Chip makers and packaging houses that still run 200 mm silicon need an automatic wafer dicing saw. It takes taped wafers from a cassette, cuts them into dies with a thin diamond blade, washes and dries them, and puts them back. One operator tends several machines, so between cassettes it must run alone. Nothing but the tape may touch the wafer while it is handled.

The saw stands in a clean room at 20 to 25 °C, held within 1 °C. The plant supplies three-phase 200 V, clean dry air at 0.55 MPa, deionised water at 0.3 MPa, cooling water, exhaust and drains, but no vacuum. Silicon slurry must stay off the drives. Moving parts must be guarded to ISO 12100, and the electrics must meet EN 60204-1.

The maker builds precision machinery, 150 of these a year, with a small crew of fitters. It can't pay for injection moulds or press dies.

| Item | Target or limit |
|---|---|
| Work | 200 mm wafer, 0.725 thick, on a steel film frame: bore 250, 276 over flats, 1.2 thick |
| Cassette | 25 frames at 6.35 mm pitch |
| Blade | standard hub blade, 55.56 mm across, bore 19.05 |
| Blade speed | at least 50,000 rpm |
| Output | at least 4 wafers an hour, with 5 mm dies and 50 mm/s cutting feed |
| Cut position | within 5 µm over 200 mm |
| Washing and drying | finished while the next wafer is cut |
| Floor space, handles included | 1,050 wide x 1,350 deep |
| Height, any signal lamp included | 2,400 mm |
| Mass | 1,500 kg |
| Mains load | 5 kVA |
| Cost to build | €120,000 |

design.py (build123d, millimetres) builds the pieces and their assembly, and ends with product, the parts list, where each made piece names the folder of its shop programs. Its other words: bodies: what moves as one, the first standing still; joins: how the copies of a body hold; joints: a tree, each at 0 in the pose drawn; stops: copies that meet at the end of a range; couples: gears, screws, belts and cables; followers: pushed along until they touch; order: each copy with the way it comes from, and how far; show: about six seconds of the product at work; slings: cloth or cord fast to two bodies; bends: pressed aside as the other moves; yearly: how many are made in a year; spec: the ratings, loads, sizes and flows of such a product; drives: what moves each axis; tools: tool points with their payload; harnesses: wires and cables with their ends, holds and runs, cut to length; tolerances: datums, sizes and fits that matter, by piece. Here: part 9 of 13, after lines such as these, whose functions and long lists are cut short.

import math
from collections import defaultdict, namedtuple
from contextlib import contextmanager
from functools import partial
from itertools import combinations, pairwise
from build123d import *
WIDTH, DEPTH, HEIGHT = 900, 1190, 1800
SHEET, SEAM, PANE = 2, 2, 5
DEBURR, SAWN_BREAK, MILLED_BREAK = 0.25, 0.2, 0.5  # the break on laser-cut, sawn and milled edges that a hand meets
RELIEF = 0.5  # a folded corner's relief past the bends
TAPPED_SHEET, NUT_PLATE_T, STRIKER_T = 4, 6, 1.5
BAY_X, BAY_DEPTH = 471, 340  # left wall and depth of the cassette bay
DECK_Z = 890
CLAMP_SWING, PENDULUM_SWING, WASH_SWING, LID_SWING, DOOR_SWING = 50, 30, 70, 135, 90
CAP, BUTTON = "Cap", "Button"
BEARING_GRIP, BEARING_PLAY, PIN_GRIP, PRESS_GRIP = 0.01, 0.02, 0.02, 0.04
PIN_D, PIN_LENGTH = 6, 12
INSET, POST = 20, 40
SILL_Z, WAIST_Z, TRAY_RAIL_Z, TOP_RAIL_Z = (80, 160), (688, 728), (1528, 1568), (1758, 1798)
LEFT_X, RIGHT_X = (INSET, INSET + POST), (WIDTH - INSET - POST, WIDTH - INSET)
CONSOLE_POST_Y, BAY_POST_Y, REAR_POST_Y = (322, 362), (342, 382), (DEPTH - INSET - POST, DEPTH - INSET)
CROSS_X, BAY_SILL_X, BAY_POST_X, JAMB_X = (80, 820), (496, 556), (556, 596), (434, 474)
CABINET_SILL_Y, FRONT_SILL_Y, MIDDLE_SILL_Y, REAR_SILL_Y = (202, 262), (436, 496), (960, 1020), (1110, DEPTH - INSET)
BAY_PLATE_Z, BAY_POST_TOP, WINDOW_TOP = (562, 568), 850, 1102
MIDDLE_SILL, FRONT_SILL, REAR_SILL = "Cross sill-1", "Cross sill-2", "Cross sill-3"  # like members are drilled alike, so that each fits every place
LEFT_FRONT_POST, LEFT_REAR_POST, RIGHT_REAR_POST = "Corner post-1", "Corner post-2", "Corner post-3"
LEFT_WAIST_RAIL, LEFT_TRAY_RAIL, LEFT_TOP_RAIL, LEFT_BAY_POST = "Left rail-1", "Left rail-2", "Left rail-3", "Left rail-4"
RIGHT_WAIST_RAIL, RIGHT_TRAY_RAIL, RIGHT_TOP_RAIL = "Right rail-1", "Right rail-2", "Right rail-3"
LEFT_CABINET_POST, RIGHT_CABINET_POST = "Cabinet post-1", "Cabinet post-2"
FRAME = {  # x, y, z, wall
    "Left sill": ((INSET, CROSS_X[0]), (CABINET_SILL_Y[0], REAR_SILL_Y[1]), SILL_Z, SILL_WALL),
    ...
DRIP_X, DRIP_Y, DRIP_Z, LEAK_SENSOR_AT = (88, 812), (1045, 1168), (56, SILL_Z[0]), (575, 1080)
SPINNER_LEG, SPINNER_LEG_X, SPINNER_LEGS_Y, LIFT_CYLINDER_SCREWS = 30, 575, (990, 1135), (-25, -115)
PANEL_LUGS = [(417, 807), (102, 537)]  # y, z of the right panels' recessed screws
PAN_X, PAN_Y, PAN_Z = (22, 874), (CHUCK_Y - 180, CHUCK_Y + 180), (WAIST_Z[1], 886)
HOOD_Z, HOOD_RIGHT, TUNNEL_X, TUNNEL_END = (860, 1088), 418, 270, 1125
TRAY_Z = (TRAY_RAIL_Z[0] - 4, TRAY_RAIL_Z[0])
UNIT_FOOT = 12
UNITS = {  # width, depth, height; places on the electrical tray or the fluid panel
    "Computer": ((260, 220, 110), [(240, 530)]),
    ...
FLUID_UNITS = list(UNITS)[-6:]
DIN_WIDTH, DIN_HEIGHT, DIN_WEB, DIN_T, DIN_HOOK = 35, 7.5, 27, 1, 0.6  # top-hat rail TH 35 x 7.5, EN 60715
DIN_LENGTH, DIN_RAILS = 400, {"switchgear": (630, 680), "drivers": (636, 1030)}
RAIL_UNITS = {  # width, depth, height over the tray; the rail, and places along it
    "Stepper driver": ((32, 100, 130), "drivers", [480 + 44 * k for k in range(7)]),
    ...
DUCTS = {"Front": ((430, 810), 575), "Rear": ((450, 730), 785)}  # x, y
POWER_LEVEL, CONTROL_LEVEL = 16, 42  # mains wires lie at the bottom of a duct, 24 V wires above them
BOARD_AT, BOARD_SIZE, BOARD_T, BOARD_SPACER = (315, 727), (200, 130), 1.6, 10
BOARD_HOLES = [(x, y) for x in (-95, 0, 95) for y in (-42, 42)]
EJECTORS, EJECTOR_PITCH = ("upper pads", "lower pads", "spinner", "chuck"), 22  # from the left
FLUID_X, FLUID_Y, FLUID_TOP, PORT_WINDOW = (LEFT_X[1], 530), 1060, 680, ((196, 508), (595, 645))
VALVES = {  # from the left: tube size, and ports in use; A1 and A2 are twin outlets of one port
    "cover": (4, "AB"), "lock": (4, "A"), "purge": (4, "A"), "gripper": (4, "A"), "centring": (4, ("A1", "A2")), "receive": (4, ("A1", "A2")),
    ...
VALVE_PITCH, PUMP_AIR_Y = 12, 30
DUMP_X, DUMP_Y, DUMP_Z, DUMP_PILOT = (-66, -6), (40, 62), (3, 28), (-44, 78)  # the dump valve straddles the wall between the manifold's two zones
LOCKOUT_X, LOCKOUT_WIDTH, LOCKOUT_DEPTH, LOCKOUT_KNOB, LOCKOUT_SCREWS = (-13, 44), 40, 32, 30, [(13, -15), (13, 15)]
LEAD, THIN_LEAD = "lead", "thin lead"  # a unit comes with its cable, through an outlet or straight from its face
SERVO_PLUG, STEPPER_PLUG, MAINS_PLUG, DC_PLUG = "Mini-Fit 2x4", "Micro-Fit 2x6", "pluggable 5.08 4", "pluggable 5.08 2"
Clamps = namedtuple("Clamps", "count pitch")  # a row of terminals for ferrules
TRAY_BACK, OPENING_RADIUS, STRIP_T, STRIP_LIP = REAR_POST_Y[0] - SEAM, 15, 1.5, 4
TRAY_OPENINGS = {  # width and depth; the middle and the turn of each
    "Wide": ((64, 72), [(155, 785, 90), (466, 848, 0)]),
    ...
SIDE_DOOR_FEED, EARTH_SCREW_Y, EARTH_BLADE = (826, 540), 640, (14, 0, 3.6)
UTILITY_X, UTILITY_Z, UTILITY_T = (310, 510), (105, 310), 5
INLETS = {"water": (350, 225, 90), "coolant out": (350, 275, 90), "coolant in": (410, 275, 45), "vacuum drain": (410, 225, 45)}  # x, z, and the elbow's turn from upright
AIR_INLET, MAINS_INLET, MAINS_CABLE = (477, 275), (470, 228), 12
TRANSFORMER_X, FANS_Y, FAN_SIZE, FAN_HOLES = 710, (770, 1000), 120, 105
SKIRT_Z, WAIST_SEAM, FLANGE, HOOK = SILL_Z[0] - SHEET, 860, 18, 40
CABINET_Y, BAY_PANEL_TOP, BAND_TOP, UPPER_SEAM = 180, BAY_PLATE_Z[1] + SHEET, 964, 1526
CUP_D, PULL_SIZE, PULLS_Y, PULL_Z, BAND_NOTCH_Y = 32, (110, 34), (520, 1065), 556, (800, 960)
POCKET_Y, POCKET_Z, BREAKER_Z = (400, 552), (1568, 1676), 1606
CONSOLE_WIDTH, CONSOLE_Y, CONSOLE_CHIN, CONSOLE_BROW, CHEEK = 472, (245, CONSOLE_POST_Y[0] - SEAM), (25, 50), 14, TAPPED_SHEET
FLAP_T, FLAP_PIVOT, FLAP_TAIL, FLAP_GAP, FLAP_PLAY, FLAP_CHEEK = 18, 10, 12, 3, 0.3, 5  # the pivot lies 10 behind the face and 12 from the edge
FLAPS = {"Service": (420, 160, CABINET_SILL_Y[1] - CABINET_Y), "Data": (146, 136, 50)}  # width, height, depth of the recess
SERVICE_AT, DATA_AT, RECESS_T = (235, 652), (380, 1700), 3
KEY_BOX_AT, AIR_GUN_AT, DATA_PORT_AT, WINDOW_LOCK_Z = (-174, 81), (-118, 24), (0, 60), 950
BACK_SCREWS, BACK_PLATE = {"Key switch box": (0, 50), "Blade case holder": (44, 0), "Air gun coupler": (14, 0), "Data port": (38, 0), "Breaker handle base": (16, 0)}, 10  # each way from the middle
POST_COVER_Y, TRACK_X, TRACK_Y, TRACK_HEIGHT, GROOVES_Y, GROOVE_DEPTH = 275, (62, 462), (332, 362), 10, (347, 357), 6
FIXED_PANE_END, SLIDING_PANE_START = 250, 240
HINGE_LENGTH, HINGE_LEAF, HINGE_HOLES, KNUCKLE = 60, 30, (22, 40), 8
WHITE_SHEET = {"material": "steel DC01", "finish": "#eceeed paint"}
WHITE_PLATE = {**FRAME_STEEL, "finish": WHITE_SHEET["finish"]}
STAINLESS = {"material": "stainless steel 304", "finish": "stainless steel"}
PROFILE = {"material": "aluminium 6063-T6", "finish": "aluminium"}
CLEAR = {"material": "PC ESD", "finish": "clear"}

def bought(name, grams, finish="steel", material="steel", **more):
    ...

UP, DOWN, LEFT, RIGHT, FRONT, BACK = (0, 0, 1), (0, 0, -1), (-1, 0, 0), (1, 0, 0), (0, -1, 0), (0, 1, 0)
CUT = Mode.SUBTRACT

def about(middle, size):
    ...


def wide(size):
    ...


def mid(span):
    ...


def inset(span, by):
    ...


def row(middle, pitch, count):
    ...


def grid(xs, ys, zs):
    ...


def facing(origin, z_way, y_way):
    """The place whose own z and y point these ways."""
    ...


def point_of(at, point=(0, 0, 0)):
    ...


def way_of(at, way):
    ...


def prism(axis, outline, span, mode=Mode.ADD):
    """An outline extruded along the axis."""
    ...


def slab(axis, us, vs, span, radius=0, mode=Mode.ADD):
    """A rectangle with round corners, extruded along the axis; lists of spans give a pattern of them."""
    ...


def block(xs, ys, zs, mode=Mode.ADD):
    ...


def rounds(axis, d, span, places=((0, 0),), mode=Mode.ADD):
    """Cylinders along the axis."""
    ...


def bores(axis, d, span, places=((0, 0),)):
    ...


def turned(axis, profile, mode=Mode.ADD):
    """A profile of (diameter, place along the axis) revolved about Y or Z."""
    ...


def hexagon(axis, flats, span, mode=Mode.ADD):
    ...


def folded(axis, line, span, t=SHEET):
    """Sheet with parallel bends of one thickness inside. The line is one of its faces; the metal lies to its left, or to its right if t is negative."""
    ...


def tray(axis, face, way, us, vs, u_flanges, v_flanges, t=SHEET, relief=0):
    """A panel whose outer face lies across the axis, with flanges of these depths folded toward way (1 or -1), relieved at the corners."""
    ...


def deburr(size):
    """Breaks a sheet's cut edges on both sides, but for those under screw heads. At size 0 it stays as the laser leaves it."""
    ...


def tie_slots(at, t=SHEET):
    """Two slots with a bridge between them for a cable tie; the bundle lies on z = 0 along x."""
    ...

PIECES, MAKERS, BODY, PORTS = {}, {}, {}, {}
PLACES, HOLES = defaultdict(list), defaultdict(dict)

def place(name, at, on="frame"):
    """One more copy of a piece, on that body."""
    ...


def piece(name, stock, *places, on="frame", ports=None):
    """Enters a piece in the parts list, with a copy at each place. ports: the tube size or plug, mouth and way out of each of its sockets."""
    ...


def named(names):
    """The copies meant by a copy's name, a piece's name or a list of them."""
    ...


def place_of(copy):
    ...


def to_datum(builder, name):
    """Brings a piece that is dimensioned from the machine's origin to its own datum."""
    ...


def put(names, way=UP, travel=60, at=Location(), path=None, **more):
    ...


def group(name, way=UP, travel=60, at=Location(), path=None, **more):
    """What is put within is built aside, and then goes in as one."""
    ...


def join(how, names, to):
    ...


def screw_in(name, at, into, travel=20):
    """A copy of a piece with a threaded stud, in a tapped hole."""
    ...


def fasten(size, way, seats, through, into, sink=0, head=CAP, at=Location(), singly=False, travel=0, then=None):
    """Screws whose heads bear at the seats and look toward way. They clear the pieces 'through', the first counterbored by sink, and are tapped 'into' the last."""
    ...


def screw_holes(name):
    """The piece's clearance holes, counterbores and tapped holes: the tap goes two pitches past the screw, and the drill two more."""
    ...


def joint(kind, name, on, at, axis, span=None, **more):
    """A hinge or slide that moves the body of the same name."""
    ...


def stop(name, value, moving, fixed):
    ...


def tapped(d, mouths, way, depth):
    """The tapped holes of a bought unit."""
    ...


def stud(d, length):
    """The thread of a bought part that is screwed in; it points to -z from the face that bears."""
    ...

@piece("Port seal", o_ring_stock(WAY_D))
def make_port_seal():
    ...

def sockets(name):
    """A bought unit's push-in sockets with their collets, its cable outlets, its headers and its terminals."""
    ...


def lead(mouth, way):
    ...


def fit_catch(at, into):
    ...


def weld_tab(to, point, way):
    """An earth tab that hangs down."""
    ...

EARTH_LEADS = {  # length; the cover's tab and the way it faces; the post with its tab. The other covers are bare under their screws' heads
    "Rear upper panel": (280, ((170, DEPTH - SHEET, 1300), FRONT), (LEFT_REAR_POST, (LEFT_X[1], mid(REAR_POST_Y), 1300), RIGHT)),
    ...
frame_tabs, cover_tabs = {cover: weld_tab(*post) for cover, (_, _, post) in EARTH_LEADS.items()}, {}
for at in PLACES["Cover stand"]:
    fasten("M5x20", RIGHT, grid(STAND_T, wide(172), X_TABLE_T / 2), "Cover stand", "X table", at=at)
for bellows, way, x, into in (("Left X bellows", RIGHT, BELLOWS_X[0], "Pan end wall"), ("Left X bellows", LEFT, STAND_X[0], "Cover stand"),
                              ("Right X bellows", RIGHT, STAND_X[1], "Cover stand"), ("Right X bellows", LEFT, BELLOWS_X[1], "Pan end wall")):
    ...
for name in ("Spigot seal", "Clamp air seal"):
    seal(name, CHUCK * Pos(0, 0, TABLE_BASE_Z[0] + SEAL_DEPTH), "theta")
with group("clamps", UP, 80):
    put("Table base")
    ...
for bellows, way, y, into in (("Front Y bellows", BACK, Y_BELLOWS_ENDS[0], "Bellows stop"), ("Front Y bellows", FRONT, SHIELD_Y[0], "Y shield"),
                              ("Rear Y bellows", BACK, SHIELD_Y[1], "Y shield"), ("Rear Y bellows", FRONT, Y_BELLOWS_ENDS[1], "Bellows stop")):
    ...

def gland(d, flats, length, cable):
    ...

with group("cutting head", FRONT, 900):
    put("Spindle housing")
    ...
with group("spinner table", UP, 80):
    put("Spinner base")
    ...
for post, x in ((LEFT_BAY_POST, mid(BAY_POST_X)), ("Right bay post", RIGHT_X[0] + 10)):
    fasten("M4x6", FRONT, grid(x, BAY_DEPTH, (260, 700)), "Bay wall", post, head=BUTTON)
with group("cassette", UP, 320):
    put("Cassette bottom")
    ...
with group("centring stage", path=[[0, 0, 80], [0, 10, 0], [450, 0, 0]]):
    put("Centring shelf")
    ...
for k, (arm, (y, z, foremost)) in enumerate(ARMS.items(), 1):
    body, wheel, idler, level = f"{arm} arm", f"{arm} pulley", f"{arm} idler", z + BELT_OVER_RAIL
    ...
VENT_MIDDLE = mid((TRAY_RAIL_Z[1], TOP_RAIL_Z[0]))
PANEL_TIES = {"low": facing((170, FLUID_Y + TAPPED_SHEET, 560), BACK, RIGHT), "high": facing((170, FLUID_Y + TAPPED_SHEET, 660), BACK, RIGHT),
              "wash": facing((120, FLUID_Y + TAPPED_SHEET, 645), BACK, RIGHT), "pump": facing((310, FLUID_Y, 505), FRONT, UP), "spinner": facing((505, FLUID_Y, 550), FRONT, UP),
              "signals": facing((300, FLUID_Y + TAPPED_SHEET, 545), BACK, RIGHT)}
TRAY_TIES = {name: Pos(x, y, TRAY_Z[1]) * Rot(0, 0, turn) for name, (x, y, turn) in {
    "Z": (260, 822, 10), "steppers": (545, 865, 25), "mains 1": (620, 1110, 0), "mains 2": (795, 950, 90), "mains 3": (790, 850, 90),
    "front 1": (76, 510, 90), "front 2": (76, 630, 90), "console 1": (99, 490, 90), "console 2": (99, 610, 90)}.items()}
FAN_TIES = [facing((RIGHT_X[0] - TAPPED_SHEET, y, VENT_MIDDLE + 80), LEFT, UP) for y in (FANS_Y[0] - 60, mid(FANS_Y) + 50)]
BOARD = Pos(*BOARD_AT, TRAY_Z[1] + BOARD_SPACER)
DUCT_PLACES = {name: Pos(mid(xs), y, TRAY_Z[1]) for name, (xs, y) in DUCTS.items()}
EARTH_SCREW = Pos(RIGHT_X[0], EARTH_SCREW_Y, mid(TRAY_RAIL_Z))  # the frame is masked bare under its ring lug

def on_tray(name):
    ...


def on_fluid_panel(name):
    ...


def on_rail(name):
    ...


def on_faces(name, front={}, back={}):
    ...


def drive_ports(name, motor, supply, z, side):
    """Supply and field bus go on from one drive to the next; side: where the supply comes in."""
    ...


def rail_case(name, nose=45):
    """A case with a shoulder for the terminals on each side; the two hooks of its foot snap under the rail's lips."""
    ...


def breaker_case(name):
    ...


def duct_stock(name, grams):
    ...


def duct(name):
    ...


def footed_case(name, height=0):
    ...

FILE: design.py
def fit_unit(name, plate, way):
    """A heavy unit takes a screw at each corner, a light one two on its diagonal."""
    width, depth, _ = UNITS[name][0]
    feet = wide(depth + UNIT_FOOT)
    seats = grid(wide(width - 30), feet, 2) if PIECES[name]["grams"] > 2000 else [(x, y, 2) for x, y in zip(wide(width - 10), feet)]
    for copy in named(name):
        put(copy, way, 300)
    fasten("M4x6", way, [point_of(at, seat) for at in PLACES[name] for seat in seats], name, plate, head=BUTTON, travel=300)


@piece("Electrical tray", WHITE_PLATE, Pos(INSET, BAY_POST_Y[0], TRAY_Z[0]))
def make_electrical_tray():
    with BuildPart() as p:
        step = JAMB_X[1] + SEAM, CONSOLE_POST_Y[1] + SEAM
        prism("Z", [(INSET, step[1]), step, (step[0], BAY_POST_Y[0]), (RIGHT_X[1], BAY_POST_Y[0]), (RIGHT_X[1], TRAY_BACK), (INSET, TRAY_BACK)], TRAY_Z)
        for size, places in TRAY_OPENINGS.values():
            for *middle, turn in places:
                slab("Z", *map(about, middle, size[::-1] if turn else size), TRAY_Z, OPENING_RADIUS, CUT)
        bores("Z", 20, TRAY_Z, [SIDE_DOOR_FEED])
        for at in TRAY_TIES.values():
            tie_slots(at, TRAY_Z[1] - TRAY_Z[0])
        to_datum(p, "Electrical tray")
        screw_holes("Electrical tray")
    return p.part


def tray_grommet(kind):
    """An angle of rubber laid round an opening of the tray, where cables pass."""
    spans = [wide(side) for side in TRAY_OPENINGS[kind][0]]
    height = (TRAY_Z[0] - TRAY_Z[1] - STRIP_T, STRIP_T)
    slab("Z", *(inset(span, -STRIP_LIP) for span in spans), (0, STRIP_T), OPENING_RADIUS + STRIP_LIP)
    slab("Z", *spans, height, OPENING_RADIUS)
    slab("Z", *(inset(span, STRIP_T) for span in spans), height, OPENING_RADIUS - STRIP_T, CUT)


def strip_stock(length, grams):
    return bought(f"self-adhesive grommet strip, cut to {length}", grams, "black rubber", "rubber EPDM")


def in_openings(kind):
    return [Pos(x, y, TRAY_Z[1]) * Rot(0, 0, turn) for x, y, turn in TRAY_OPENINGS[kind][1]]


@piece("Wide tray grommet", strip_stock(245, 5), *in_openings("Wide"))
def make_wide_tray_grommet():
    with BuildPart() as p:
        tray_grommet("Wide")
    return p.part


@piece("Narrow tray grommet", strip_stock(140, 3), *in_openings("Narrow"))
def make_narrow_tray_grommet():
    with BuildPart() as p:
        tray_grommet("Narrow")
    return p.part


@piece("Mains tray grommet", strip_stock(115, 2), *in_openings("Mains"))
def make_mains_tray_grommet():
    with BuildPart() as p:
        tray_grommet("Mains")
        split(bisect_by=Plane.XZ)
    return p.part


@piece("Computer", bought("industrial computer 24 V 60 W, with vision and motion cards", 4200, "#b8bcbc paint"), *on_tray("Computer"),
       ports={"supply": (DC_PLUG, (134, DUCTS["Front"][1] - UNITS["Computer"][1][0][1], CONTROL_LEVEL), RIGHT),
              **on_faces("Computer", {"video": ("HDMI", -30, 75), "touch": ("USB-A", -60, 75), "data": ("USB-A", -80, 75)},
                         {"bus": ("RJ45", -102, 75), "camera": ("RJ45", -84, 75), "scale": ("D-sub 9", -62, 75), "board": ("D-sub 9", -20, 75)})})
def make_computer():
    with BuildPart() as p:
        footed_case("Computer")
        slab("Y", [about(x, 6) for x in row(0, 14, 17)], (98, 110), wide(220), mode=CUT)
        sockets("Computer")
        screw_holes("Computer")
    return p.part


@piece("Spindle inverter", bought("high-frequency inverter 200 V 1.5 kW, 1000 Hz", 3200, "dark grey plastic"), *on_tray("Spindle inverter"),
       ports=drive_ports("Spindle inverter", (SERVO_PLUG, -20, 70), MAINS_PLUG, 130, 40))
def make_spindle_inverter():
    with BuildPart() as p:
        footed_case("Spindle inverter")
        slab("Y", [about(x, 6) for x in row(0, 11, 8)], (8, 50), wide(200), mode=CUT)
        sockets("Spindle inverter")
        screw_holes("Spindle inverter")
    return p.part


@piece("Servo amplifier", bought("servo amplifier 200 V 750 W, with braking resistor 40 W and dynamic brake", 1400, "black plastic"), *on_tray("Servo amplifier"), ports=drive_ports("Servo amplifier", (SERVO_PLUG, 0, 40), MAINS_PLUG, 130, 9))
def make_servo_amplifier():
    with BuildPart() as p:
        footed_case("Servo amplifier")
        sockets("Servo amplifier")
        screw_holes("Servo amplifier")
    return p.part


@piece("Stepper driver", bought("closed-loop stepper driver 24 V 3 A", 300, "#3a6ea5 plastic"), *on_rail("Stepper driver"), ports=drive_ports("Stepper driver", (STEPPER_PLUG, 0, 40), DC_PLUG, 78, -8))
def make_stepper_driver():
    with BuildPart() as p:
        rail_case("Stepper driver", 84)
        sockets("Stepper driver")
    return p.part


@piece("Power supply", bought("power supply 200 V to 24 V 600 W", 1400, "aluminium", "aluminium"), *on_tray("Power supply"),
       ports=on_faces("Power supply", back={"mains": (Clamps(3, 9.5), 55, 22), "out": (Clamps(2, 11), -45, 42)}))
def make_power_supply():
    with BuildPart() as p:
        footed_case("Power supply")
        sockets("Power supply")
        screw_holes("Power supply")
    return p.part


@piece("Mains filter", bought("three-phase mains filter 250 V 20 A", 900), *on_tray("Mains filter"),
       ports=on_faces("Mains filter", {"line": (Clamps(3, 12), 15, 45)}, {"load": (Clamps(4, 12), 15, 22)}))
def make_mains_filter():
    with BuildPart() as p:
        footed_case("Mains filter")
        sockets("Mains filter")
        screw_holes("Mains filter")
    return p.part


@piece("Top-hat rail", bought(f"top-hat rail TH 35 x 7.5, cut to {DIN_LENGTH}", 140, "zinc steel"))
def make_top_hat_rail():
    with BuildPart() as p:
        side = [(DIN_WEB / 2, 0), (DIN_WEB / 2, DIN_HEIGHT - DIN_T), (DIN_WIDTH / 2, DIN_HEIGHT - DIN_T)]
        folded("X", [(-y, z) for y, z in side[::-1]] + side, wide(DIN_LENGTH), DIN_T)
        screw_holes("Top-hat rail")
    return p.part


@piece("Contactor", bought("contactor 4-pole 20 A, with mirror contact, coil 24 V with suppressor", 480, "grey plastic", "PA6"), *on_rail("Contactor"),
       ports=on_faces("Contactor", {"link": (Clamps(4, 11), 0, 28)}, {"mains": (Clamps(3, 11), 5.5, 28), "steppers": (Clamps(1, 11), -16.5, 28), "coil": (Clamps(4, 8), 0, 52)}))
def make_contactor():
    """Three poles switch the drives' mains, the fourth the stepper drivers' 24 V."""
    with BuildPart() as p:
        rail_case("Contactor")
        sockets("Contactor")
    return p.part


@piece("Safety relay", bought("safety relay 24 V, two channels", 220, "yellow plastic", "PA6"), *on_rail("Safety relay"),
       ports=on_faces("Safety relay", {"guards": (Clamps(7, 3), 0, 48)}, {"coils": (Clamps(4, 5), 0, 48)}))
def make_safety_relay():
    with BuildPart() as p:
        rail_case("Safety relay", 70)
        sockets("Safety relay")
    return p.part


@piece("Drive breaker", bought("miniature circuit breaker 3-pole C13, terminals for two wires", 340, "white plastic", "PA6"), *on_rail("Drive breaker"),
       ports=on_faces("Drive breaker", {"line": (Clamps(3, 18), 0, 28)}, {"load": (Clamps(3, 18), 0, 28)}))
def make_drive_breaker():
    with BuildPart() as p:
        breaker_case("Drive breaker")
    return p.part


@piece("Supply breaker", bought("miniature circuit breaker 2-pole C6", 230, "white plastic", "PA6"), *on_rail("Supply breaker"),
       ports=on_faces("Supply breaker", {"load": (Clamps(2, 18), 0, 28)}, {"line": (Clamps(2, 18), 0, 28)}))
def make_supply_breaker():
    with BuildPart() as p:
        breaker_case("Supply breaker")
    return p.part


@piece("Circuit protector", bought("electronic fuse 24 V, channels of 4, 4 and 10 A, with 0 V bar", 190, "dark grey plastic", "PA6"), *on_rail("Circuit protector"),
       ports=on_faces("Circuit protector", {"in": (Clamps(3, 8), 12, 50), "control": (Clamps(4, 5), -13, 50)}, {"drives": (Clamps(4, 6), 0, 48)}))
def make_circuit_protector():
    with BuildPart() as p:
        rail_case("Circuit protector")
        sockets("Circuit protector")
    return p.part


@piece("Mains terminals", bought("terminal strip 4 mm2: nine through and five earth terminals", 190, "grey plastic", "PA6"), *on_rail("Mains terminals"),
       ports=on_faces("Mains terminals", *({f"{name} {side}": (Clamps(count, 6.2), 6.2 * k, 24) for name, count, k in (("earth", 2, -6), ("secondary", 4, -3), ("primary", 4, 1), ("inlet", 4, 5))}
                                           for side in ("front", "back"))))
def make_mains_terminals():
    """The earth terminals are bridged, and clamp the rail."""
    with BuildPart() as p:
        rail_case("Mains terminals", 30)
        sockets("Mains terminals")
    return p.part


@piece("Fibre amplifier", bought("fibre sensor amplifier 24 V, 20 microseconds", 70, "black plastic", "PC"), *on_rail("Fibre amplifier"),
       ports=on_faces("Fibre amplifier", {"lead": (THIN_LEAD, 0, 26)}, {"light": (THIN_LEAD, 0, 25), "return": (THIN_LEAD, 0, 19)}))
def make_fibre_amplifier():
    with BuildPart() as p:
        rail_case("Fibre amplifier", 62)
    return p.part


@piece("Front duct", duct_stock("Front", 175), DUCT_PLACES["Front"])
def make_front_duct():
    with BuildPart() as p:
        duct("Front")
    return p.part


@piece("Rear duct", duct_stock("Rear", 125), DUCT_PLACES["Rear"])
def make_rear_duct():
    with BuildPart() as p:
        duct("Rear")
    return p.part


@piece("IO board", {"material": "FR4", "finish": "green plastic"}, BOARD)
def make_io_board():
    """Reads the 24 V sensors, switches valves and lamps, and links the guards' contacts in series."""
    with BuildPart() as p:
        slab("Z", *map(wide, BOARD_SIZE), (0, BOARD_T), 3)
        bores("Z", 3.2, (0, BOARD_T), BOARD_HOLES)
    return p.part


@piece("Board spacer", bought("hexagon spacer M3 x 10, male and female", 2, "nickel", "brass", threads=stud(3, 6) + tapped(3, [(0, 0, BOARD_SPACER)], DOWN, 7)))
def make_board_spacer():
    with BuildPart() as p:
        hexagon("Z", 5.5, (0, BOARD_SPACER))
        rounds("Z", 3, (-6, 0))
        bores("Z", 3, (BOARD_SPACER - 7, BOARD_SPACER))
    return p.part


@piece("Main breaker", bought("earth-leakage circuit breaker 3-pole 250 V 20 A, with rotary drive in its side", 800, "black plastic"), *on_tray("Main breaker"),
       ports=on_faces("Main breaker", {"load": (Clamps(3, 18), 0, 45)}, {"line": (Clamps(3, 18), 0, 25)}))
def make_main_breaker():
    with BuildPart() as p:
        footed_case("Main breaker")
        bores("X", 8.5, (20, UNITS["Main breaker"][0][0]), [(0, BREAKER_Z - TRAY_Z[1])])
        sockets("Main breaker")
        screw_holes("Main breaker")
    return p.part


@piece("Fan plate", WHITE_PLATE, Pos(RIGHT_X[0], mid(FANS_Y), VENT_MIDDLE))
def make_fan_plate():
    with BuildPart() as p:
        block((-TAPPED_SHEET, 0), wide(460), wide(250))
        bores("X", FAN_SIZE - 4, (-TAPPED_SHEET, 0), [(y - mid(FANS_Y), 0) for y in FANS_Y])
        for at in FAN_TIES:
            tie_slots(place_of("Fan plate-1").inverse() * at, TAPPED_SHEET)
        screw_holes("Fan plate")
    return p.part


@piece("Fan", bought("fan 120 x 25, 24 V 4 W", 160, "black plastic", "PBT-GF30"), *(facing((RIGHT_X[0] - TAPPED_SHEET, y, VENT_MIDDLE), LEFT, UP) for y in FANS_Y),
       ports=lead((20, FAN_SIZE / 2, 3), BACK))
def make_fan():
    with BuildPart() as p:
        slab("Z", wide(FAN_SIZE), wide(FAN_SIZE), (0, 25), 6)
        bores("Z", FAN_SIZE - 4, (0, 25))
        rounds("Z", 44, (0, 24))
        block(wide(FAN_SIZE), wide(5), (0, 3))
        block(wide(5), wide(FAN_SIZE), (0, 3))
        screw_holes("Fan")
    return p.part


@piece("Transformer", bought("three-phase transformer 4 kVA, 200 V out, in splash-proof case IP44 with cable glands", 37000, "dark grey paint"), Pos(TRANSFORMER_X, mid((mid(MIDDLE_SILL_Y), mid(REAR_SILL_Y))), SILL_Z[1]),
       ports={name: (LEAD, (-125, y, 150), LEFT) for name, y in (("primary", 20), ("secondary", -20))})
def make_transformer():
    """Its roof sheds what may drip from the spinner into the drip tray."""
    with BuildPart() as p:
        block(wide(210), wide(180), (0, 4))
        slab("Z", wide(214), wide(128), (4, 234), 4)
        slab("Z", wide(226), wide(134), (234, 244), 4)
        rounds("X", 22, (-121, 0), [mouth[1:] for _, mouth, _ in PORTS["Transformer"].values()])
        sockets("Transformer")
        screw_holes("Transformer")
    return p.part


@piece("Leak sensor", bought("optical leak sensor 24 V, IP67, in a PVC holder for bonding", 20, "black plastic", "PVC"), Pos(*LEAK_SENSOR_AT, DRIP_Z[0] + SHEET), ports=lead((0, 0, 12), UP))
def make_leak_sensor():
    """Water in the drip tray shuts the flow controllers and stops the machine."""
    with BuildPart() as p:
        turned("Z", [(0, 0), (28, 0), (28, 9), (22, 12), (0, 12)])
    return p.part


@piece("Fluid panel", STAINLESS, Pos(FLUID_X[0], FLUID_Y, SILL_Z[1]))
def make_fluid_panel():
    with BuildPart() as p:
        tray("Y", FLUID_Y, 1, FLUID_X, (SILL_Z[1], FLUID_TOP), (104, 32), (97, 0), TAPPED_SHEET)
        slab("Y", *PORT_WINDOW, (FLUID_Y, FLUID_Y + TAPPED_SHEET), 4, CUT)
        bores("Y", 16, (FLUID_Y, FLUID_Y + TAPPED_SHEET), [(x, z + PUMP_AIR_Y) for x, z in UNITS["Wash pump"][1]])
        for at in PANEL_TIES.values():
            tie_slots(at, TAPPED_SHEET)
        to_datum(p, "Fluid panel")
        screw_holes("Fluid panel")
    return p.part


@piece("Filter regulator", bought("air filter, mist separator 0.01 micron and regulator, with pressure switch", 1300, "#d8dadb plastic", "aluminium"), *on_fluid_panel("Filter regulator"),
       ports={"in": (10, (-76, 22, 52), FRONT), "valves": (10, (76, 58, 20), BACK), "spindle": (6, (91, 40, 20), RIGHT), **lead((65, 40, 60), RIGHT)})
def make_filter_regulator():
    with BuildPart() as p:
        footed_case("Filter regulator", 6)
        block(wide(130), (20, 60), (6, 70))
        rounds("Y", 38, (-90, 20), [(x, 40) for x in row(0, 44, 3)])
        rounds("Y", 30, (60, 92), [(44, 40)])
        block((-87, -65), (26, 54), (40, 64))
        block((65, 87), (26, 54), (8, 50))
        sockets("Filter regulator")
        screw_holes("Filter regulator")
    return p.part


VALVE_PORTS = {f"{name} {port}": (tube, (x, y, -4), DOWN) for (name, (tube, used)), x in zip(VALVES.items(), row(0, -VALVE_PITCH, len(VALVES))) for port, y in zip(used, (12, -12))}


@piece("Valve manifold", bought(f"manifold of {len(VALVES)} solenoid valves, 24 V 0.4 W each, ported through its base, with a soft-start dump valve before its second zone",
                                1360, "#d8dadb plastic", "aluminium"), *on_fluid_panel("Valve manifold"),
       ports={"in": (10, (60, -44, 15), FRONT), "ejectors": (8, (99, 0, 15), RIGHT), "coils": ("D-sub 15", (45, 44, 16), BACK, RIGHT), **lead((*DUMP_PILOT, mid(DUMP_Z)), BACK), **VALVE_PORTS})
def make_valve_manifold():
    """The dump valve is fed through both contactors: an open guard or the emergency button takes the air off both lifts, the wash pump and the drying jet.
    The bearings, the vacuum, the grips and the small cylinders keep theirs."""
    with BuildPart() as p:
        footed_case("Valve manifold", 25)
        slab("Z", [about(x, VALVE_PITCH - 2) for x in row(0, VALVE_PITCH, len(VALVES))], wide(70), (25, 55))
        slab("Y", DUMP_X, DUMP_Z, DUMP_Y, 2)
        slab("Y", about(DUMP_PILOT[0], 20), inset(DUMP_Z, 2.5), (DUMP_Y[1], DUMP_PILOT[1]), 2)  # its pilot solenoid
        rounds("Y", 12, (DUMP_Y[1], DUMP_PILOT[1]), [(DUMP_X[1] - 16, mid(DUMP_Z))])  # its silencer
        sockets("Valve manifold")
        screw_holes("Valve manifold")
    return p.part


@piece("Ejector manifold", bought("manifold of 4 straight-through vacuum ejectors for wet air, with valves, sealed switches and ported exhaust, 24 V", 600, "#d8dadb plastic", "PBT-GF30"), *on_fluid_panel("Ejector manifold"),
       ports={"air": (8, (-44, 0, 15), LEFT), "coils": ("D-sub 15", (0, 49, 16), BACK, RIGHT), "exhaust": (10, (-33, -44, 48), FRONT),
              **{name: (6, (x, 12, -4), DOWN) for name, x in zip(EJECTORS, row(0, -EJECTOR_PITCH, len(EJECTORS)))}})
def make_ejector_manifold():
    with BuildPart() as p:
        footed_case("Ejector manifold", 25)
        slab("Z", [about(x, EJECTOR_PITCH - 2) for x in row(0, EJECTOR_PITCH, len(EJECTORS))], wide(80), (25, 60))
        sockets("Ejector manifold")
        screw_holes("Ejector manifold")
    return p.part


LOCKOUT = facing((AIR_INLET[0], REAR_SILL_Y[1], AIR_INLET[1]), FRONT, DOWN)
LOCKOUT_VALVE = "lock-out air valve 3/2 for tube 10, exhausting, quarter-turn knob with detent and padlock hole"

@piece("Lock-out valve", bought(LOCKOUT_VALVE, 170, "#d8dadb plastic", "aluminium", threads=tapped(4, [(*at, 0) for at in LOCKOUT_SCREWS], UP, 9)), LOCKOUT,
       ports={"tube": (10, (0, -LOCKOUT_WIDTH / 2 - 6, 20), FRONT)})
def make_lock_out_valve():
    """The fab's air comes in through it. Shut, it empties the whole machine."""
    with BuildPart() as p:
        slab("Z", LOCKOUT_X, wide(LOCKOUT_WIDTH), (0, LOCKOUT_DEPTH), 3)
        rounds("Z", 18, (-20, 0))
        rounds("Z", 22, (-10, 0), [(LOCKOUT_KNOB, 0)])
        bores("Z", 10, (-20, -3))
        slab("Z", about(LOCKOUT_KNOB, 20), wide(6), (-20, -10), 2)
        bores("Y", 6, wide(6), [(LOCKOUT_KNOB + 4, -15)])
        sockets("Lock-out valve")
        screw_holes("Lock-out valve")
    return p.part


@piece("Wash pump", bought("air-driven high-pressure pump for deionised water, 1 to 9, 0.6 l/min at 4 MPa", 1400, **STAINLESS), *on_fluid_panel("Wash pump"),
       ports={"in": (6, (2, -69, 25), FRONT), "out": (6, (-13, 69, 12), BACK), "air": (6, (0, PUMP_AIR_Y, -6), DOWN)})
def make_wash_pump():
    with BuildPart() as p:
        width, length, height = UNITS["Wash pump"][0]
        footed_case("Wash pump", 34)
        rounds("Y", width - 2, (-10, length / 2 - 5), [(0, height + 1 - width / 2)])  # the air motor
        sockets("Wash pump")
        screw_holes("Wash pump")
    return p.part


@piece("Water flow controller", bought("stacking water flow controller, two channels with shut-off valves, 24 V, 0.5 to 3 l/min each", 800, "#3a6ea5 plastic", "PVDF"),
       *on_fluid_panel("Water flow controller"), ports={"in": (10, (0, -69, 60), FRONT), "A": (6, (15, 69, 25), BACK), "B": (6, (-15, 69, 25), BACK), **lead((0, 65, 62), BACK)})
def make_water_flow_controller():
    with BuildPart() as p:
        footed_case("Water flow controller")
        sockets("Water flow controller")
        screw_holes("Water flow controller")
    return p.part


@piece("Coolant flow switch", bought("water flow switch 24 V, trips under 0.5 l/min", 160, "#d8dadb plastic", "PPS-GF40"), *on_fluid_panel("Coolant flow switch"),
       ports={"in": (6, (0, 39, 25), BACK), "out": (6, (0, -39, 25), FRONT), **lead((-15, 20, 25), LEFT)})
def make_coolant_flow_switch():
    with BuildPart() as p:
        footed_case("Coolant flow switch")
        sockets("Coolant flow switch")
        screw_holes("Coolant flow switch")
    return p.part


@piece("Utility plate", STAINLESS, Pos(UTILITY_X[0], REAR_SILL_Y[1], UTILITY_Z[0]))
def make_utility_plate(edge_break=DEBURR):
    """The fab's air, cutting water, spindle coolant and mains come in here."""
    with BuildPart() as p:
        slab("Y", UTILITY_X, UTILITY_Z, (REAR_SILL_Y[1], REAR_SILL_Y[1] + UTILITY_T), 4)
        for d, aside in ((19, 0), (23, LOCKOUT_KNOB)):
            bores("Y", d, (REAR_SILL_Y[1], REAR_SILL_Y[1] + UTILITY_T), [(AIR_INLET[0] - aside, AIR_INLET[1])])
        to_datum(p, "Utility plate")
        screw_holes("Utility plate")
        deburr(edge_break)
    return p.part

def bulkhead(name, d):
    """The fab's tube goes into the threaded barrel; inside, a swivel elbow looks along +y."""
    tube, (_, mouth, height), _ = PORTS[name]["tube"]
    rounds("Z", d, (-20, 0))
    hexagon("Z", d + 3, (0, 7))
    rounds("Z", tube + 8, (7, height + tube / 2 + 5))
    rounds("Y", tube + 6, (0, mouth - 3), [(0, height)])
    sockets(name)
    turned("Z", [(0, -20), (tube, -20), (tube, -3), (tube - 3, -3), (tube - 3, height + 2), (0, height + 2)], CUT)
    bores("Y", tube - 3.5, (0, mouth), [(0, height)])


@piece("Supply bulkhead", bought("push-in bulkhead elbow M20 x 1.5 for tube 10", 55, **STAINLESS, threads=stud(20, 20)), ports={"tube": (10, (0, 26, 20), BACK)})
def make_supply_bulkhead():
    with BuildPart() as p:
        bulkhead("Supply bulkhead", 20)
    return p.part


@piece("Coolant bulkhead", bought("push-in bulkhead elbow M16 x 1.5 for tube 6", 32, **STAINLESS, threads=stud(16, 20)), ports={"tube": (6, (0, 20, 18), BACK)})
def make_coolant_bulkhead():
    with BuildPart() as p:
        bulkhead("Coolant bulkhead", 16)
    return p.part


@piece("Mains gland", bought("cable gland M25 x 1.5 with strain relief", 50, "nickel", "brass", threads=stud(25, 8)))
def make_mains_gland():
    with BuildPart() as p:
        gland(25, 29, 30, MAINS_CABLE)
    return p.part


left_rail_ties = [(LEFT_WAIST_RAIL, facing((x, 920, WAIST_Z[0]), DOWN, LEFT)) for x in about(mid(LEFT_X), -20)]
mains_tie = ("Spinner leg-2", facing((SPINNER_LEG_X, SPINNER_LEGS_Y[1] + SPINNER_LEG / 2, 640), BACK, RIGHT))
post_ties = [(LEFT_FRONT_POST, facing((mid(LEFT_X), CONSOLE_POST_Y[1], z), BACK, RIGHT)) for z in (1380, 970)]
console_tie = screw_in("Tie mount", facing((mid(LEFT_X), CONSOLE_POST_Y[0], 1580), FRONT, RIGHT), LEFT_FRONT_POST, 10)
cabinet_ties = [(RIGHT_CABINET_POST, facing((mid(FRAME[RIGHT_CABINET_POST][0]), CONSOLE_POST_Y[0], z), BACK, UP)) for z in (790, 770)]
put("Leak sensor", UP, 150)
join("glue", "Leak sensor", "Drip tray")
put("Transformer", path=[[8, 0, 0], [0, 250, 0]])
fasten("M8x25", UP, grid(about(TRANSFORMER_X, 170), (mid(MIDDLE_SILL_Y), mid(REAR_SILL_Y)), SILL_Z[1] + 4), "Transformer", [MIDDLE_SILL, REAR_SILL], singly=True)
with group("fluid panel", BACK, 150):
    put("Fluid panel")
    for unit in FLUID_UNITS:
        fit_unit(unit, "Fluid panel", BACK)
fasten("M5x12", UP, grid((200, 480), mid(REAR_SILL_Y), SILL_Z[1] + TAPPED_SHEET), "Fluid panel", REAR_SILL)
fasten("M5x12", RIGHT, grid(LEFT_X[1] + TAPPED_SHEET, mid(REAR_POST_Y), (210, 640)), "Fluid panel", LEFT_REAR_POST)
with group("utility plate", BACK, 80):
    put("Utility plate")
    inlet = {name: screw_in("Coolant bulkhead" if "coolant" in name else "Supply bulkhead", facing((x, REAR_SILL_Y[1], z), FRONT, UP) * Rot(0, 0, turn), "Utility plate", 30)
             for name, (x, z, turn) in INLETS.items()}
    screw_in("Mains gland", facing((MAINS_INLET[0], REAR_SILL_Y[1], MAINS_INLET[1]), FRONT, UP), "Utility plate")
    put("Lock-out valve", FRONT, 30)
    fasten("M4x12", DOWN, [(*at, -UTILITY_T) for at in LOCKOUT_SCREWS], "Utility plate", "Lock-out valve", head=BUTTON, at=LOCKOUT)
fasten("M6x25", BACK, grid(inset(UTILITY_X, 25), REAR_SILL_Y[1] + UTILITY_T, mid(SILL_Z) + 8), "Utility plate", REAR_SILL)
put("Electrical tray", RIGHT, 900)
for rail, seats in ((LEFT_TRAY_RAIL, grid(mid(LEFT_X), row(745, 330, 3), TRAY_Z[0])), (RIGHT_TRAY_RAIL, grid(mid(RIGHT_X), (415, 820, 1075), TRAY_Z[0])),
                    ("Front tray rail", grid((660, 780), mid(BAY_POST_Y), TRAY_Z[0]))):
    fasten("M5x12", DOWN, seats, "Electrical tray", rail)
for kind in TRAY_OPENINGS:
    put(f"{kind} tray grommet", UP, 20)
    join("glue", f"{kind} tray grommet", "Electrical tray")
with group("fans", path=[[-10, 0, 0], [0, 0, 300]]):
    put("Fan plate")
    put("Fan", LEFT)
    for at in PLACES["Fan"]:
        fasten("M4x20", UP, [(corner, corner, 15) for corner in wide(FAN_HOLES)], "Fan", "Fan plate", 10, at=at)
for rail, z in ((RIGHT_TRAY_RAIL, mid(TRAY_RAIL_Z)), (RIGHT_TOP_RAIL, mid(TOP_RAIL_Z))):
    fasten("M4x12", LEFT, grid(RIGHT_X[0] - TAPPED_SHEET, about(mid(FANS_Y), 420), z), "Fan plate", rail, head=BUTTON)
for unit in list(UNITS)[:-len(FLUID_UNITS)]:
    fit_unit(unit, "Electrical tray", UP)
for name, (x, y) in DIN_RAILS.items():
    rail, units = place("Top-hat rail", Pos(x, y, TRAY_Z[1])), [unit for unit in RAIL_UNITS if RAIL_UNITS[unit][1] == name]
    put(rail, path=[[0, 0, 15], [0, mid(FANS_Y) - y, 0], [0, 0, 300]] if name == "drivers" else [[0, 0, 300]])
    fasten("M4x6", UP, grid(about(x, DIN_LENGTH - 120), y, TRAY_Z[1] + DIN_T), rail, "Electrical tray", head=BUTTON, travel=300)
    for unit in named(units):
        put(unit, UP, 300)
    join("snap", units, rail)
for name in DUCTS:
    put(f"{name} duct", UP, 300)
    join("glue", f"{name} duct", "Electrical tray")
for x, y in BOARD_HOLES:
    screw_in("Board spacer", BOARD * Pos(x, y, -BOARD_SPACER), "Electrical tray", 300)
put("IO board", UP, 300)
fasten("M3x6", UP, [(x, y, BOARD_T) for x, y in BOARD_HOLES], [], "Board spacer", head=BUTTON, at=BOARD, travel=300)
earth_screw = fasten("M5x12", LEFT, [point_of(EARTH_SCREW)], [], RIGHT_TRAY_RAIL)


# ======== Hinges, catches and flaps that several covers share
HINGE = "stainless torque hinge 60 x 60 with 90 degree stop, its fixed leaf flat or for a corner"


def fixed_leaf(corner):
    """About z. The door lies behind y = 4 toward -x, and opens until it meets the lug."""
    r = KNUCKLE / 2
    block(*(((-r, 2 - r), (0, HINGE_LEAF)) if corner else ((0, HINGE_LEAF), (r - 2, r))), wide(HINGE_LENGTH))
    rounds("Z", KNUCKLE, wide(HINGE_LENGTH))
    block(*(((3, 5), (-13, 0)) if corner else (wide(4), (-KNUCKLE, 0))), wide(HINGE_LENGTH))
    block(wide(KNUCKLE + 4), (-2 * KNUCKLE, r + 2), wide(24.1), CUT)
    rounds("Z", 4, wide(HINGE_LENGTH))


def moving_leaf():
    r = KNUCKLE / 2
    block((-HINGE_LEAF, -r - 0.5), (r - 2, r), wide(HINGE_LENGTH))
    block((-r - 0.5, 0), (r - 2, r), wide(24))
    rounds("Z", KNUCKLE, wide(24))
    bores("Z", 4.06, wide(24))


@piece("Hinge fixed leaf", bought(HINGE, 42, "stainless steel", "stainless steel 304"))
def make_hinge_fixed_leaf():
    with BuildPart() as p:
        fixed_leaf(corner=False)
        screw_holes("Hinge fixed leaf")
    return p.part


@piece("Hinge moving leaf", bought(HINGE, 30, "stainless steel", "stainless steel 304"))
def make_hinge_moving_leaf():
    with BuildPart() as p:
        moving_leaf()
        screw_holes("Hinge moving leaf")
    return p.part


@piece("Corner hinge fixed leaf", bought(HINGE, 42, "stainless steel", "stainless steel 304"))
def make_corner_hinge_fixed_leaf():
    with BuildPart() as p:
        fixed_leaf(corner=True)
        screw_holes("Corner hinge fixed leaf")
    return p.part


@piece("Screw cup", bought("snap-in screw cup 32 x 20", 5, "dark grey plastic", "PA6"))
def make_screw_cup():
    """Its bead snaps through the panel and keeps it there; the screw draws its rim onto the panel."""
    with BuildPart() as p:
        bead = [(CUP_D - 1, -7), (CUP_D + 0.7, -SHEET - 0.7), (CUP_D + 0.7, -SHEET - 0.2), (CUP_D - 0.5, -SHEET - 0.2), (CUP_D - 0.5, 0)]
        turned("Z", [(0, -INSET), (CUP_D - 1, -INSET), *bead, (CUP_D + 4, 0), (CUP_D + 3, 0.8), (CUP_D - 3, 0.8), (CUP_D - 3, 2 - INSET), (0, 2 - INSET)])
        screw_holes("Screw cup")
    return p.part


def hang(door, places, kind="Hinge", stile=None):
    """Enters a door's hinges and its joint; gives the fixed and the moving leaves."""
    fixed, moving = [place(f"{kind} fixed leaf", at) for at in places], [place("Hinge moving leaf", at, door) for at in places]
    joint("hinge", door, "frame", point_of(places[0]), way_of(places[0], UP), (0, DOOR_SWING), holds_by=[fixed[0], moving[0]])
    stop(door, DOOR_SWING, stile or moving, fixed)
    return fixed, moving


def screw_leaves(leaves, side, size, through, into):
    """side: 1 for fixed leaves, -1 for moving ones."""
    for leaf in leaves:
        fasten(size, FRONT, grid(side * HINGE_HOLES[0], KNUCKLE / 2 - 2, wide(HINGE_HOLES[1])), [leaf, *through], into, head=BUTTON, at=place_of(leaf))


def put_earthed(cover, way):
    with group(cover.lower(), way):
        put(cover)
        cover_tabs[cover] = weld_tab(cover, *EARTH_LEADS[cover][1])


def fit_cups(panel, way, into):
    """Screws a panel to the frame in its recessed cups."""
    for point in CUPS[panel]:
        at = facing(point, way, UP)
        cup = place("Screw cup", at)
        put(cup, way, 30)
        join("snap", cup, panel)
        fasten("M4x8", UP, [(0, 0, 2 - INSET)], cup, into, head=BUTTON, at=at, travel=30)


def flap(kind):
    """x runs along the pivot, y from it to the free edge, z into the machine."""
    width, height, _ = FLAPS[kind]
    tray("Z", 0, 1, wide(width), (-FLAP_TAIL, height - FLAP_TAIL), (FLAP_T, FLAP_T), (FLAP_T, FLAP_T), relief=RELIEF)
    bores("X", PIN_D + 0.2, wide(width), [(0, FLAP_PIVOT)])


def recess_top(kind):
    return FLAPS[kind][1] - FLAP_TAIL + FLAP_GAP


def recess(kind):
    """The open flap's tail bears on the underside of its floor."""
    (width, _, depth), floor, top = FLAPS[kind], FLAP_T - FLAP_PIVOT, recess_top(kind) + RECESS_T
    folded("X", [(floor, FLAP_T + 1), (floor, depth), (top, depth), (top, SHEET)], wide(width + 2 * FLAP_PLAY), -RECESS_T)


def recess_cheek(kind):
    block(wide(FLAP_CHEEK), (-FLAP_TAIL - 4, recess_top(kind) + RECESS_T), (SHEET, FLAPS[kind][2]))
    bores("X", PIN_D - PIN_GRIP, wide(FLAP_CHEEK), [(0, FLAP_PIVOT)])


def back_seats(unit, z=0):
    x, y = BACK_SCREWS[unit]
    return [(x, y, z), (-x, -y, z)]


def back_threads(unit):
    return tapped(4, back_seats(unit), DOWN, 7)


def fit_in_recess(unit, kind):
    """A unit that is screwed on from behind its recess."""
    put(unit, FRONT, 90)
    fasten("M4x8", UP, back_seats(unit, RECESS_T), f"{kind} recess", unit, head=BUTTON, at=PLACES[unit][0])


def flap_opening(kind, at):
    with Locations(at):
        block(wide(FLAPS[kind][0] + 2 * FLAP_GAP), (-FLAP_TAIL - 4, recess_top(kind)), (0, SHEET), CUT)


def fit_recess(kind, at, panel, on):
    """Welds a flap's recess behind its panel."""
    box, cheek, inward = f"{kind} recess", f"{kind} recess cheek", way_of(at, UP)
    put(place(box, at, on), inward, 90)
    put([place(cheek, at * Pos(x, 0, 0), on) for x in wide(FLAPS[kind][0] + 2 * FLAP_PLAY + FLAP_CHEEK)], inward, 90)
    join("weld", cheek, [box, panel])


def fit_flap(kind, at, on, pins_from):
    """Pins a flap between the cheeks of its recess. pins_from: 1 for outside the cheeks, -1 for inside."""
    body, box, outside = f"{kind.lower()} flap", f"{kind} recess", FLAPS[kind][0] / 2 + FLAP_PLAY + FLAP_CHEEK
    lid, catch = place(f"{kind} flap", at, body), fit_catch(at * Pos(0, recess_top(kind), FLAP_T), box)
    with group(body, DOWN, 20, at):
        put(lid)
        for lining in (copy for copy in BODY if BODY[copy] == body and copy != lid):
            put(lining, UP, 20, at)
            join("glue", lining, lid)
    for side, cheek in zip((-1, 1), named(f"{kind} recess cheek")):
        pin = place("Parallel pin", at * facing((side * outside, 0, FLAP_PIVOT), (-side, 0, 0), UP), on)
        put(pin, (pins_from * side, 0, 0), PIN_LENGTH + 0.2, at)  # pressed in with pliers while the flap stands open
        join("press", pin, cheek)
    joint("hinge", body, on, point_of(at, (0, 0, FLAP_PIVOT)), way_of(at, LEFT), (0, DOOR_SWING), holds_by="hand")  # the magnet holds it shut
    stop(body, 0, lid, catch)
    stop(body, DOOR_SWING, lid, box)


# ======== Lower panels, deck and chamber window
SERVICE = facing((SERVICE_AT[0], CABINET_Y, SERVICE_AT[1]), BACK, UP)
POSTS_Y, POSTS_X = (mid(CONSOLE_POST_Y), mid(REAR_POST_Y)), (mid(LEFT_X), mid(RIGHT_X))
CUPS = {"Right lower panel": [(WIDTH, *PANEL_LUGS[0])], "Bay right panel": [(WIDTH, *PANEL_LUGS[1])],
        "Left lower panel": grid(0, POSTS_Y, (250, 780)), "Left upper panel": grid(0, POSTS_Y, 1000),
        "Rear lower panel": grid(POSTS_X, DEPTH, (300, 810)), "Rear upper panel": grid(POSTS_X, DEPTH, (930, 1700))}
FOLDS = (FLANGE, FLANGE)
TONGUE, TONGUE_SCREWS = Pos(TRACK_X[1] - 26, GROOVES_Y[0] + PANE / 2, WINDOW_LOCK_Z), grid(0, 0, wide(20))
WINDOW_Z = inset((DECK_Z, WINDOW_TOP), TRACK_HEIGHT - GROOVE_DEPTH)


def cup_holes(panel, axis, span):
    bores(axis, CUP_D, span, [(y if axis == "X" else x, z) for x, y, z in CUPS[panel]])


def bay_side(face, way, end, hook):
    tray("X", face, way, (FLANGE + SEAM, end), (SKIRT_Z, BAY_PANEL_TOP), (0, 0), (hook, 32))
    slab("X", (0, HOOK + SEAM), [(SKIRT_Z, SKIRT_Z + 2 * SHEET + RELIEF), (BAY_PANEL_TOP - 2 * SHEET - RELIEF, BAY_PANEL_TOP)], (face, face + way * hook), mode=CUT)


@piece("Bay front panel", WHITE_SHEET, Pos(BAY_X, 0, SKIRT_Z))
def make_bay_front_panel(edge_break=DEBURR):
    with BuildPart() as p:
        tray("Y", 0, 1, (BAY_X, WIDTH), (SKIRT_Z, BAY_PANEL_TOP), FOLDS, (HOOK, 32), relief=RELIEF)
        to_datum(p, "Bay front panel")
        screw_holes("Bay front panel")
        deburr(edge_break)
    return p.part


@piece("Bay right panel", WHITE_SHEET, Pos(WIDTH, 0, SKIRT_Z))
def make_bay_right_panel(edge_break=DEBURR):
    with BuildPart() as p:
        bay_side(WIDTH, -1, BAY_DEPTH, HOOK)
        cup_holes("Bay right panel", "X", (WIDTH - SHEET, WIDTH))
        to_datum(p, "Bay right panel")
        screw_holes("Bay right panel")
        deburr(edge_break)
    return p.part


@piece("Bay left panel", WHITE_SHEET, Pos(BAY_X, 0, SKIRT_Z))
def make_bay_left_panel(edge_break=DEBURR):
    with BuildPart() as p:
        bay_side(BAY_X, 1, CABINET_Y + FLANGE, 52)
        to_datum(p, "Bay left panel")
        screw_holes("Bay left panel")
        deburr(edge_break)
    return p.part


@piece("Cabinet front panel", WHITE_SHEET, Pos(0, CABINET_Y, SKIRT_Z))
def make_cabinet_front_panel(edge_break=DEBURR):
    with BuildPart() as p:
        right = BAY_X - SEAM
        tray("Y", CABINET_Y, 1, (0, right), (SKIRT_Z, WAIST_SEAM), (FLANGE, BAY_DEPTH - CABINET_Y), (50, FLANGE), relief=RELIEF)
        block((right - SHEET, right), (CABINET_Y + FLANGE, BAY_DEPTH), (SKIRT_Z, SILL_Z[1] + 5), CUT)
        block((0, INSET), (CABINET_Y + FLANGE, BAY_DEPTH), (SKIRT_Z, SILL_Z[0]), CUT)
        flap_opening("Service", SERVICE)
        to_datum(p, "Cabinet front panel")
        screw_holes("Cabinet front panel")
        deburr(edge_break)
    return p.part


@piece("Service recess", STAINLESS)
def make_service_recess():
    with BuildPart() as p:
        recess("Service")
        bores("Z", 14, about(FLAPS["Service"][2], 2 * RECESS_T), [KEY_BOX_AT, AIR_GUN_AT])
        screw_holes("Service recess")
    return p.part


@piece("Service recess cheek", STAINLESS)
def make_service_recess_cheek():
    with BuildPart() as p:
        recess_cheek("Service")
    return p.part


@piece("Service flap", WHITE_SHEET)
def make_service_flap(edge_break=DEBURR):
    with BuildPart() as p:
        flap("Service")
        deburr(edge_break)
    return p.part


@piece("Flap mat", bought("ribbed rubber mat 3, cut to 400 x 130", 170, "black rubber", "rubber"), SERVICE * Pos(0, 73, SHEET), on="service flap")
def make_flap_mat():
    """Blades and tools are laid on the open flap."""
    with BuildPart() as p:
        block(wide(400), wide(130), (0, 3))
        slab("Z", [about(x, 4) for x in row(0, 10, 39)], wide(130), (2, 3), mode=CUT)
    return p.part


@piece("Key switch box", bought("maintenance key switch and spindle lock switch in case, 24 V", 260, "stainless steel", threads=back_threads("Key switch box")),
       SERVICE * Pos(*KEY_BOX_AT, FLAPS["Service"][2] - RECESS_T), ports=lead((0, 0, 0), UP))
def make_key_switch_box():
    with BuildPart() as p:
        block(wide(64), wide(134), (-50, 0))
        rounds("Z", 28, (-56, -50), [(4, 22)])
        rounds("Z", 12, (-60, -50), [(4, -28), (4, 56)])
        block(about(4, 2), about(22, 10), (-56, -52), CUT)
        screw_holes("Key switch box")
    return p.part


@piece("Blade case holder", bought("blade case holder 76 x 66, brass inserts", 60, "white plastic", "ABS", threads=back_threads("Blade case holder")),
       SERVICE * Pos(129, 48, FLAPS["Service"][2] - RECESS_T))
def make_blade_case_holder():
    with BuildPart() as p:
        block(wide(100), wide(20), (-BACK_PLATE, 0))
        slab("Z", wide(76), wide(66), (-20, 0), 3)
        slab("Z", wide(62), (-24, 10), (-20, -4), 2, CUT)
        screw_holes("Blade case holder")
    return p.part


@piece("Air gun coupler", bought("air gun coupler with stop valve, brass inserts", 30, "#2a62c0 plastic", "PBT-GF30", threads=back_threads("Air gun coupler")),
       SERVICE * Pos(*AIR_GUN_AT, FLAPS["Service"][2] - RECESS_T), ports={"tube": (6, (0, 0, 5), UP)})
def make_air_gun_coupler():
    with BuildPart() as p:
        block(wide(40), wide(18), (-BACK_PLATE, 0))
        rounds("Z", 16, (-36, -BACK_PLATE))
        block(wide(6), (0, 20), (-26, -14))
        bores("Z", 6, (-36, -26))
        sockets("Air gun coupler")
        screw_holes("Air gun coupler")
    return p.part


@piece("Deck", STAINLESS, Pos(0, CABINET_Y, DECK_Z))
def make_deck(edge_break=DEBURR):
    with BuildPart() as p:
        right, back, lip = BAY_X - SEAM, PAN_Y[0] + 4, DECK_Z - WAIST_SEAM - SEAM
        tray("Z", DECK_Z, -1, (0, right), (CABINET_Y, back), (lip, lip), (lip, 0), relief=RELIEF)
        block((0, TRACK_X[0] + 0.5), (CONSOLE_Y[1], back), (WAIST_SEAM, DECK_Z), CUT)
        block((HOOD_RIGHT, right), (TRACK_Y[1], back), (WAIST_SEAM, DECK_Z), CUT)
        to_datum(p, "Deck")
        screw_holes("Deck")
        deburr(edge_break)
    return p.part


@piece("Post cover", STAINLESS, Pos(0, POST_COVER_Y, DECK_Z))
def make_post_cover(edge_break=DEBURR):
    with BuildPart() as p:
        folded("Z", [(0, CONSOLE_Y[1]), (0, POST_COVER_Y), (TRACK_X[0], POST_COVER_Y), (TRACK_X[0], TRACK_Y[1])], (DECK_Z, WINDOW_TOP - SEAM))
        to_datum(p, "Post cover")
        screw_holes("Post cover")
        deburr(edge_break)
    return p.part


@piece("Window track", PROFILE, Pos(mid(TRACK_X), TRACK_Y[0], DECK_Z), Pos(mid(TRACK_X), TRACK_Y[0], WINDOW_TOP) * Rot(0, 180, 0))
def make_window_track():
    with BuildPart() as p:
        length = wide(TRACK_X[1] - TRACK_X[0])
        block(length, (0, TRACK_Y[1] - TRACK_Y[0]), (0, TRACK_HEIGHT))
        slab("X", [about(y - TRACK_Y[0], PANE + 0.4) for y in GROOVES_Y], (TRACK_HEIGHT - GROOVE_DEPTH, TRACK_HEIGHT), length, mode=CUT)
        screw_holes("Window track")
    return p.part


@piece("Window jamb", PROFILE, Pos(TRACK_X[1], TRACK_Y[0], DECK_Z))
def make_window_jamb():
    with BuildPart() as p:
        block((0, 12), (0, TRACK_Y[1] - TRACK_Y[0]), (0, WINDOW_TOP - DECK_Z))
        bores("X", 8, (0, 12), [(GROOVES_Y[1] - 2 - TRACK_Y[0], WINDOW_LOCK_Z - DECK_Z)])
        screw_holes("Window jamb")
    return p.part


@piece("Fixed window", CLEAR, Pos(TRACK_X[0], GROOVES_Y[1], WINDOW_Z[0]))
def make_fixed_window():
    with BuildPart() as p:
        block((0, FIXED_PANE_END - TRACK_X[0]), wide(PANE), (0, WINDOW_Z[1] - WINDOW_Z[0] - 0.5))
    return p.part


@piece("Sliding window", CLEAR, Pos(SLIDING_PANE_START, GROOVES_Y[0], WINDOW_Z[0] + 0.05), on="window")
def make_sliding_window():
    with BuildPart() as p:
        block((0, TRACK_X[1] - SLIDING_PANE_START), wide(PANE), (0, WINDOW_Z[1] - WINDOW_Z[0] - 0.5))
        screw_holes("Sliding window")
    return p.part
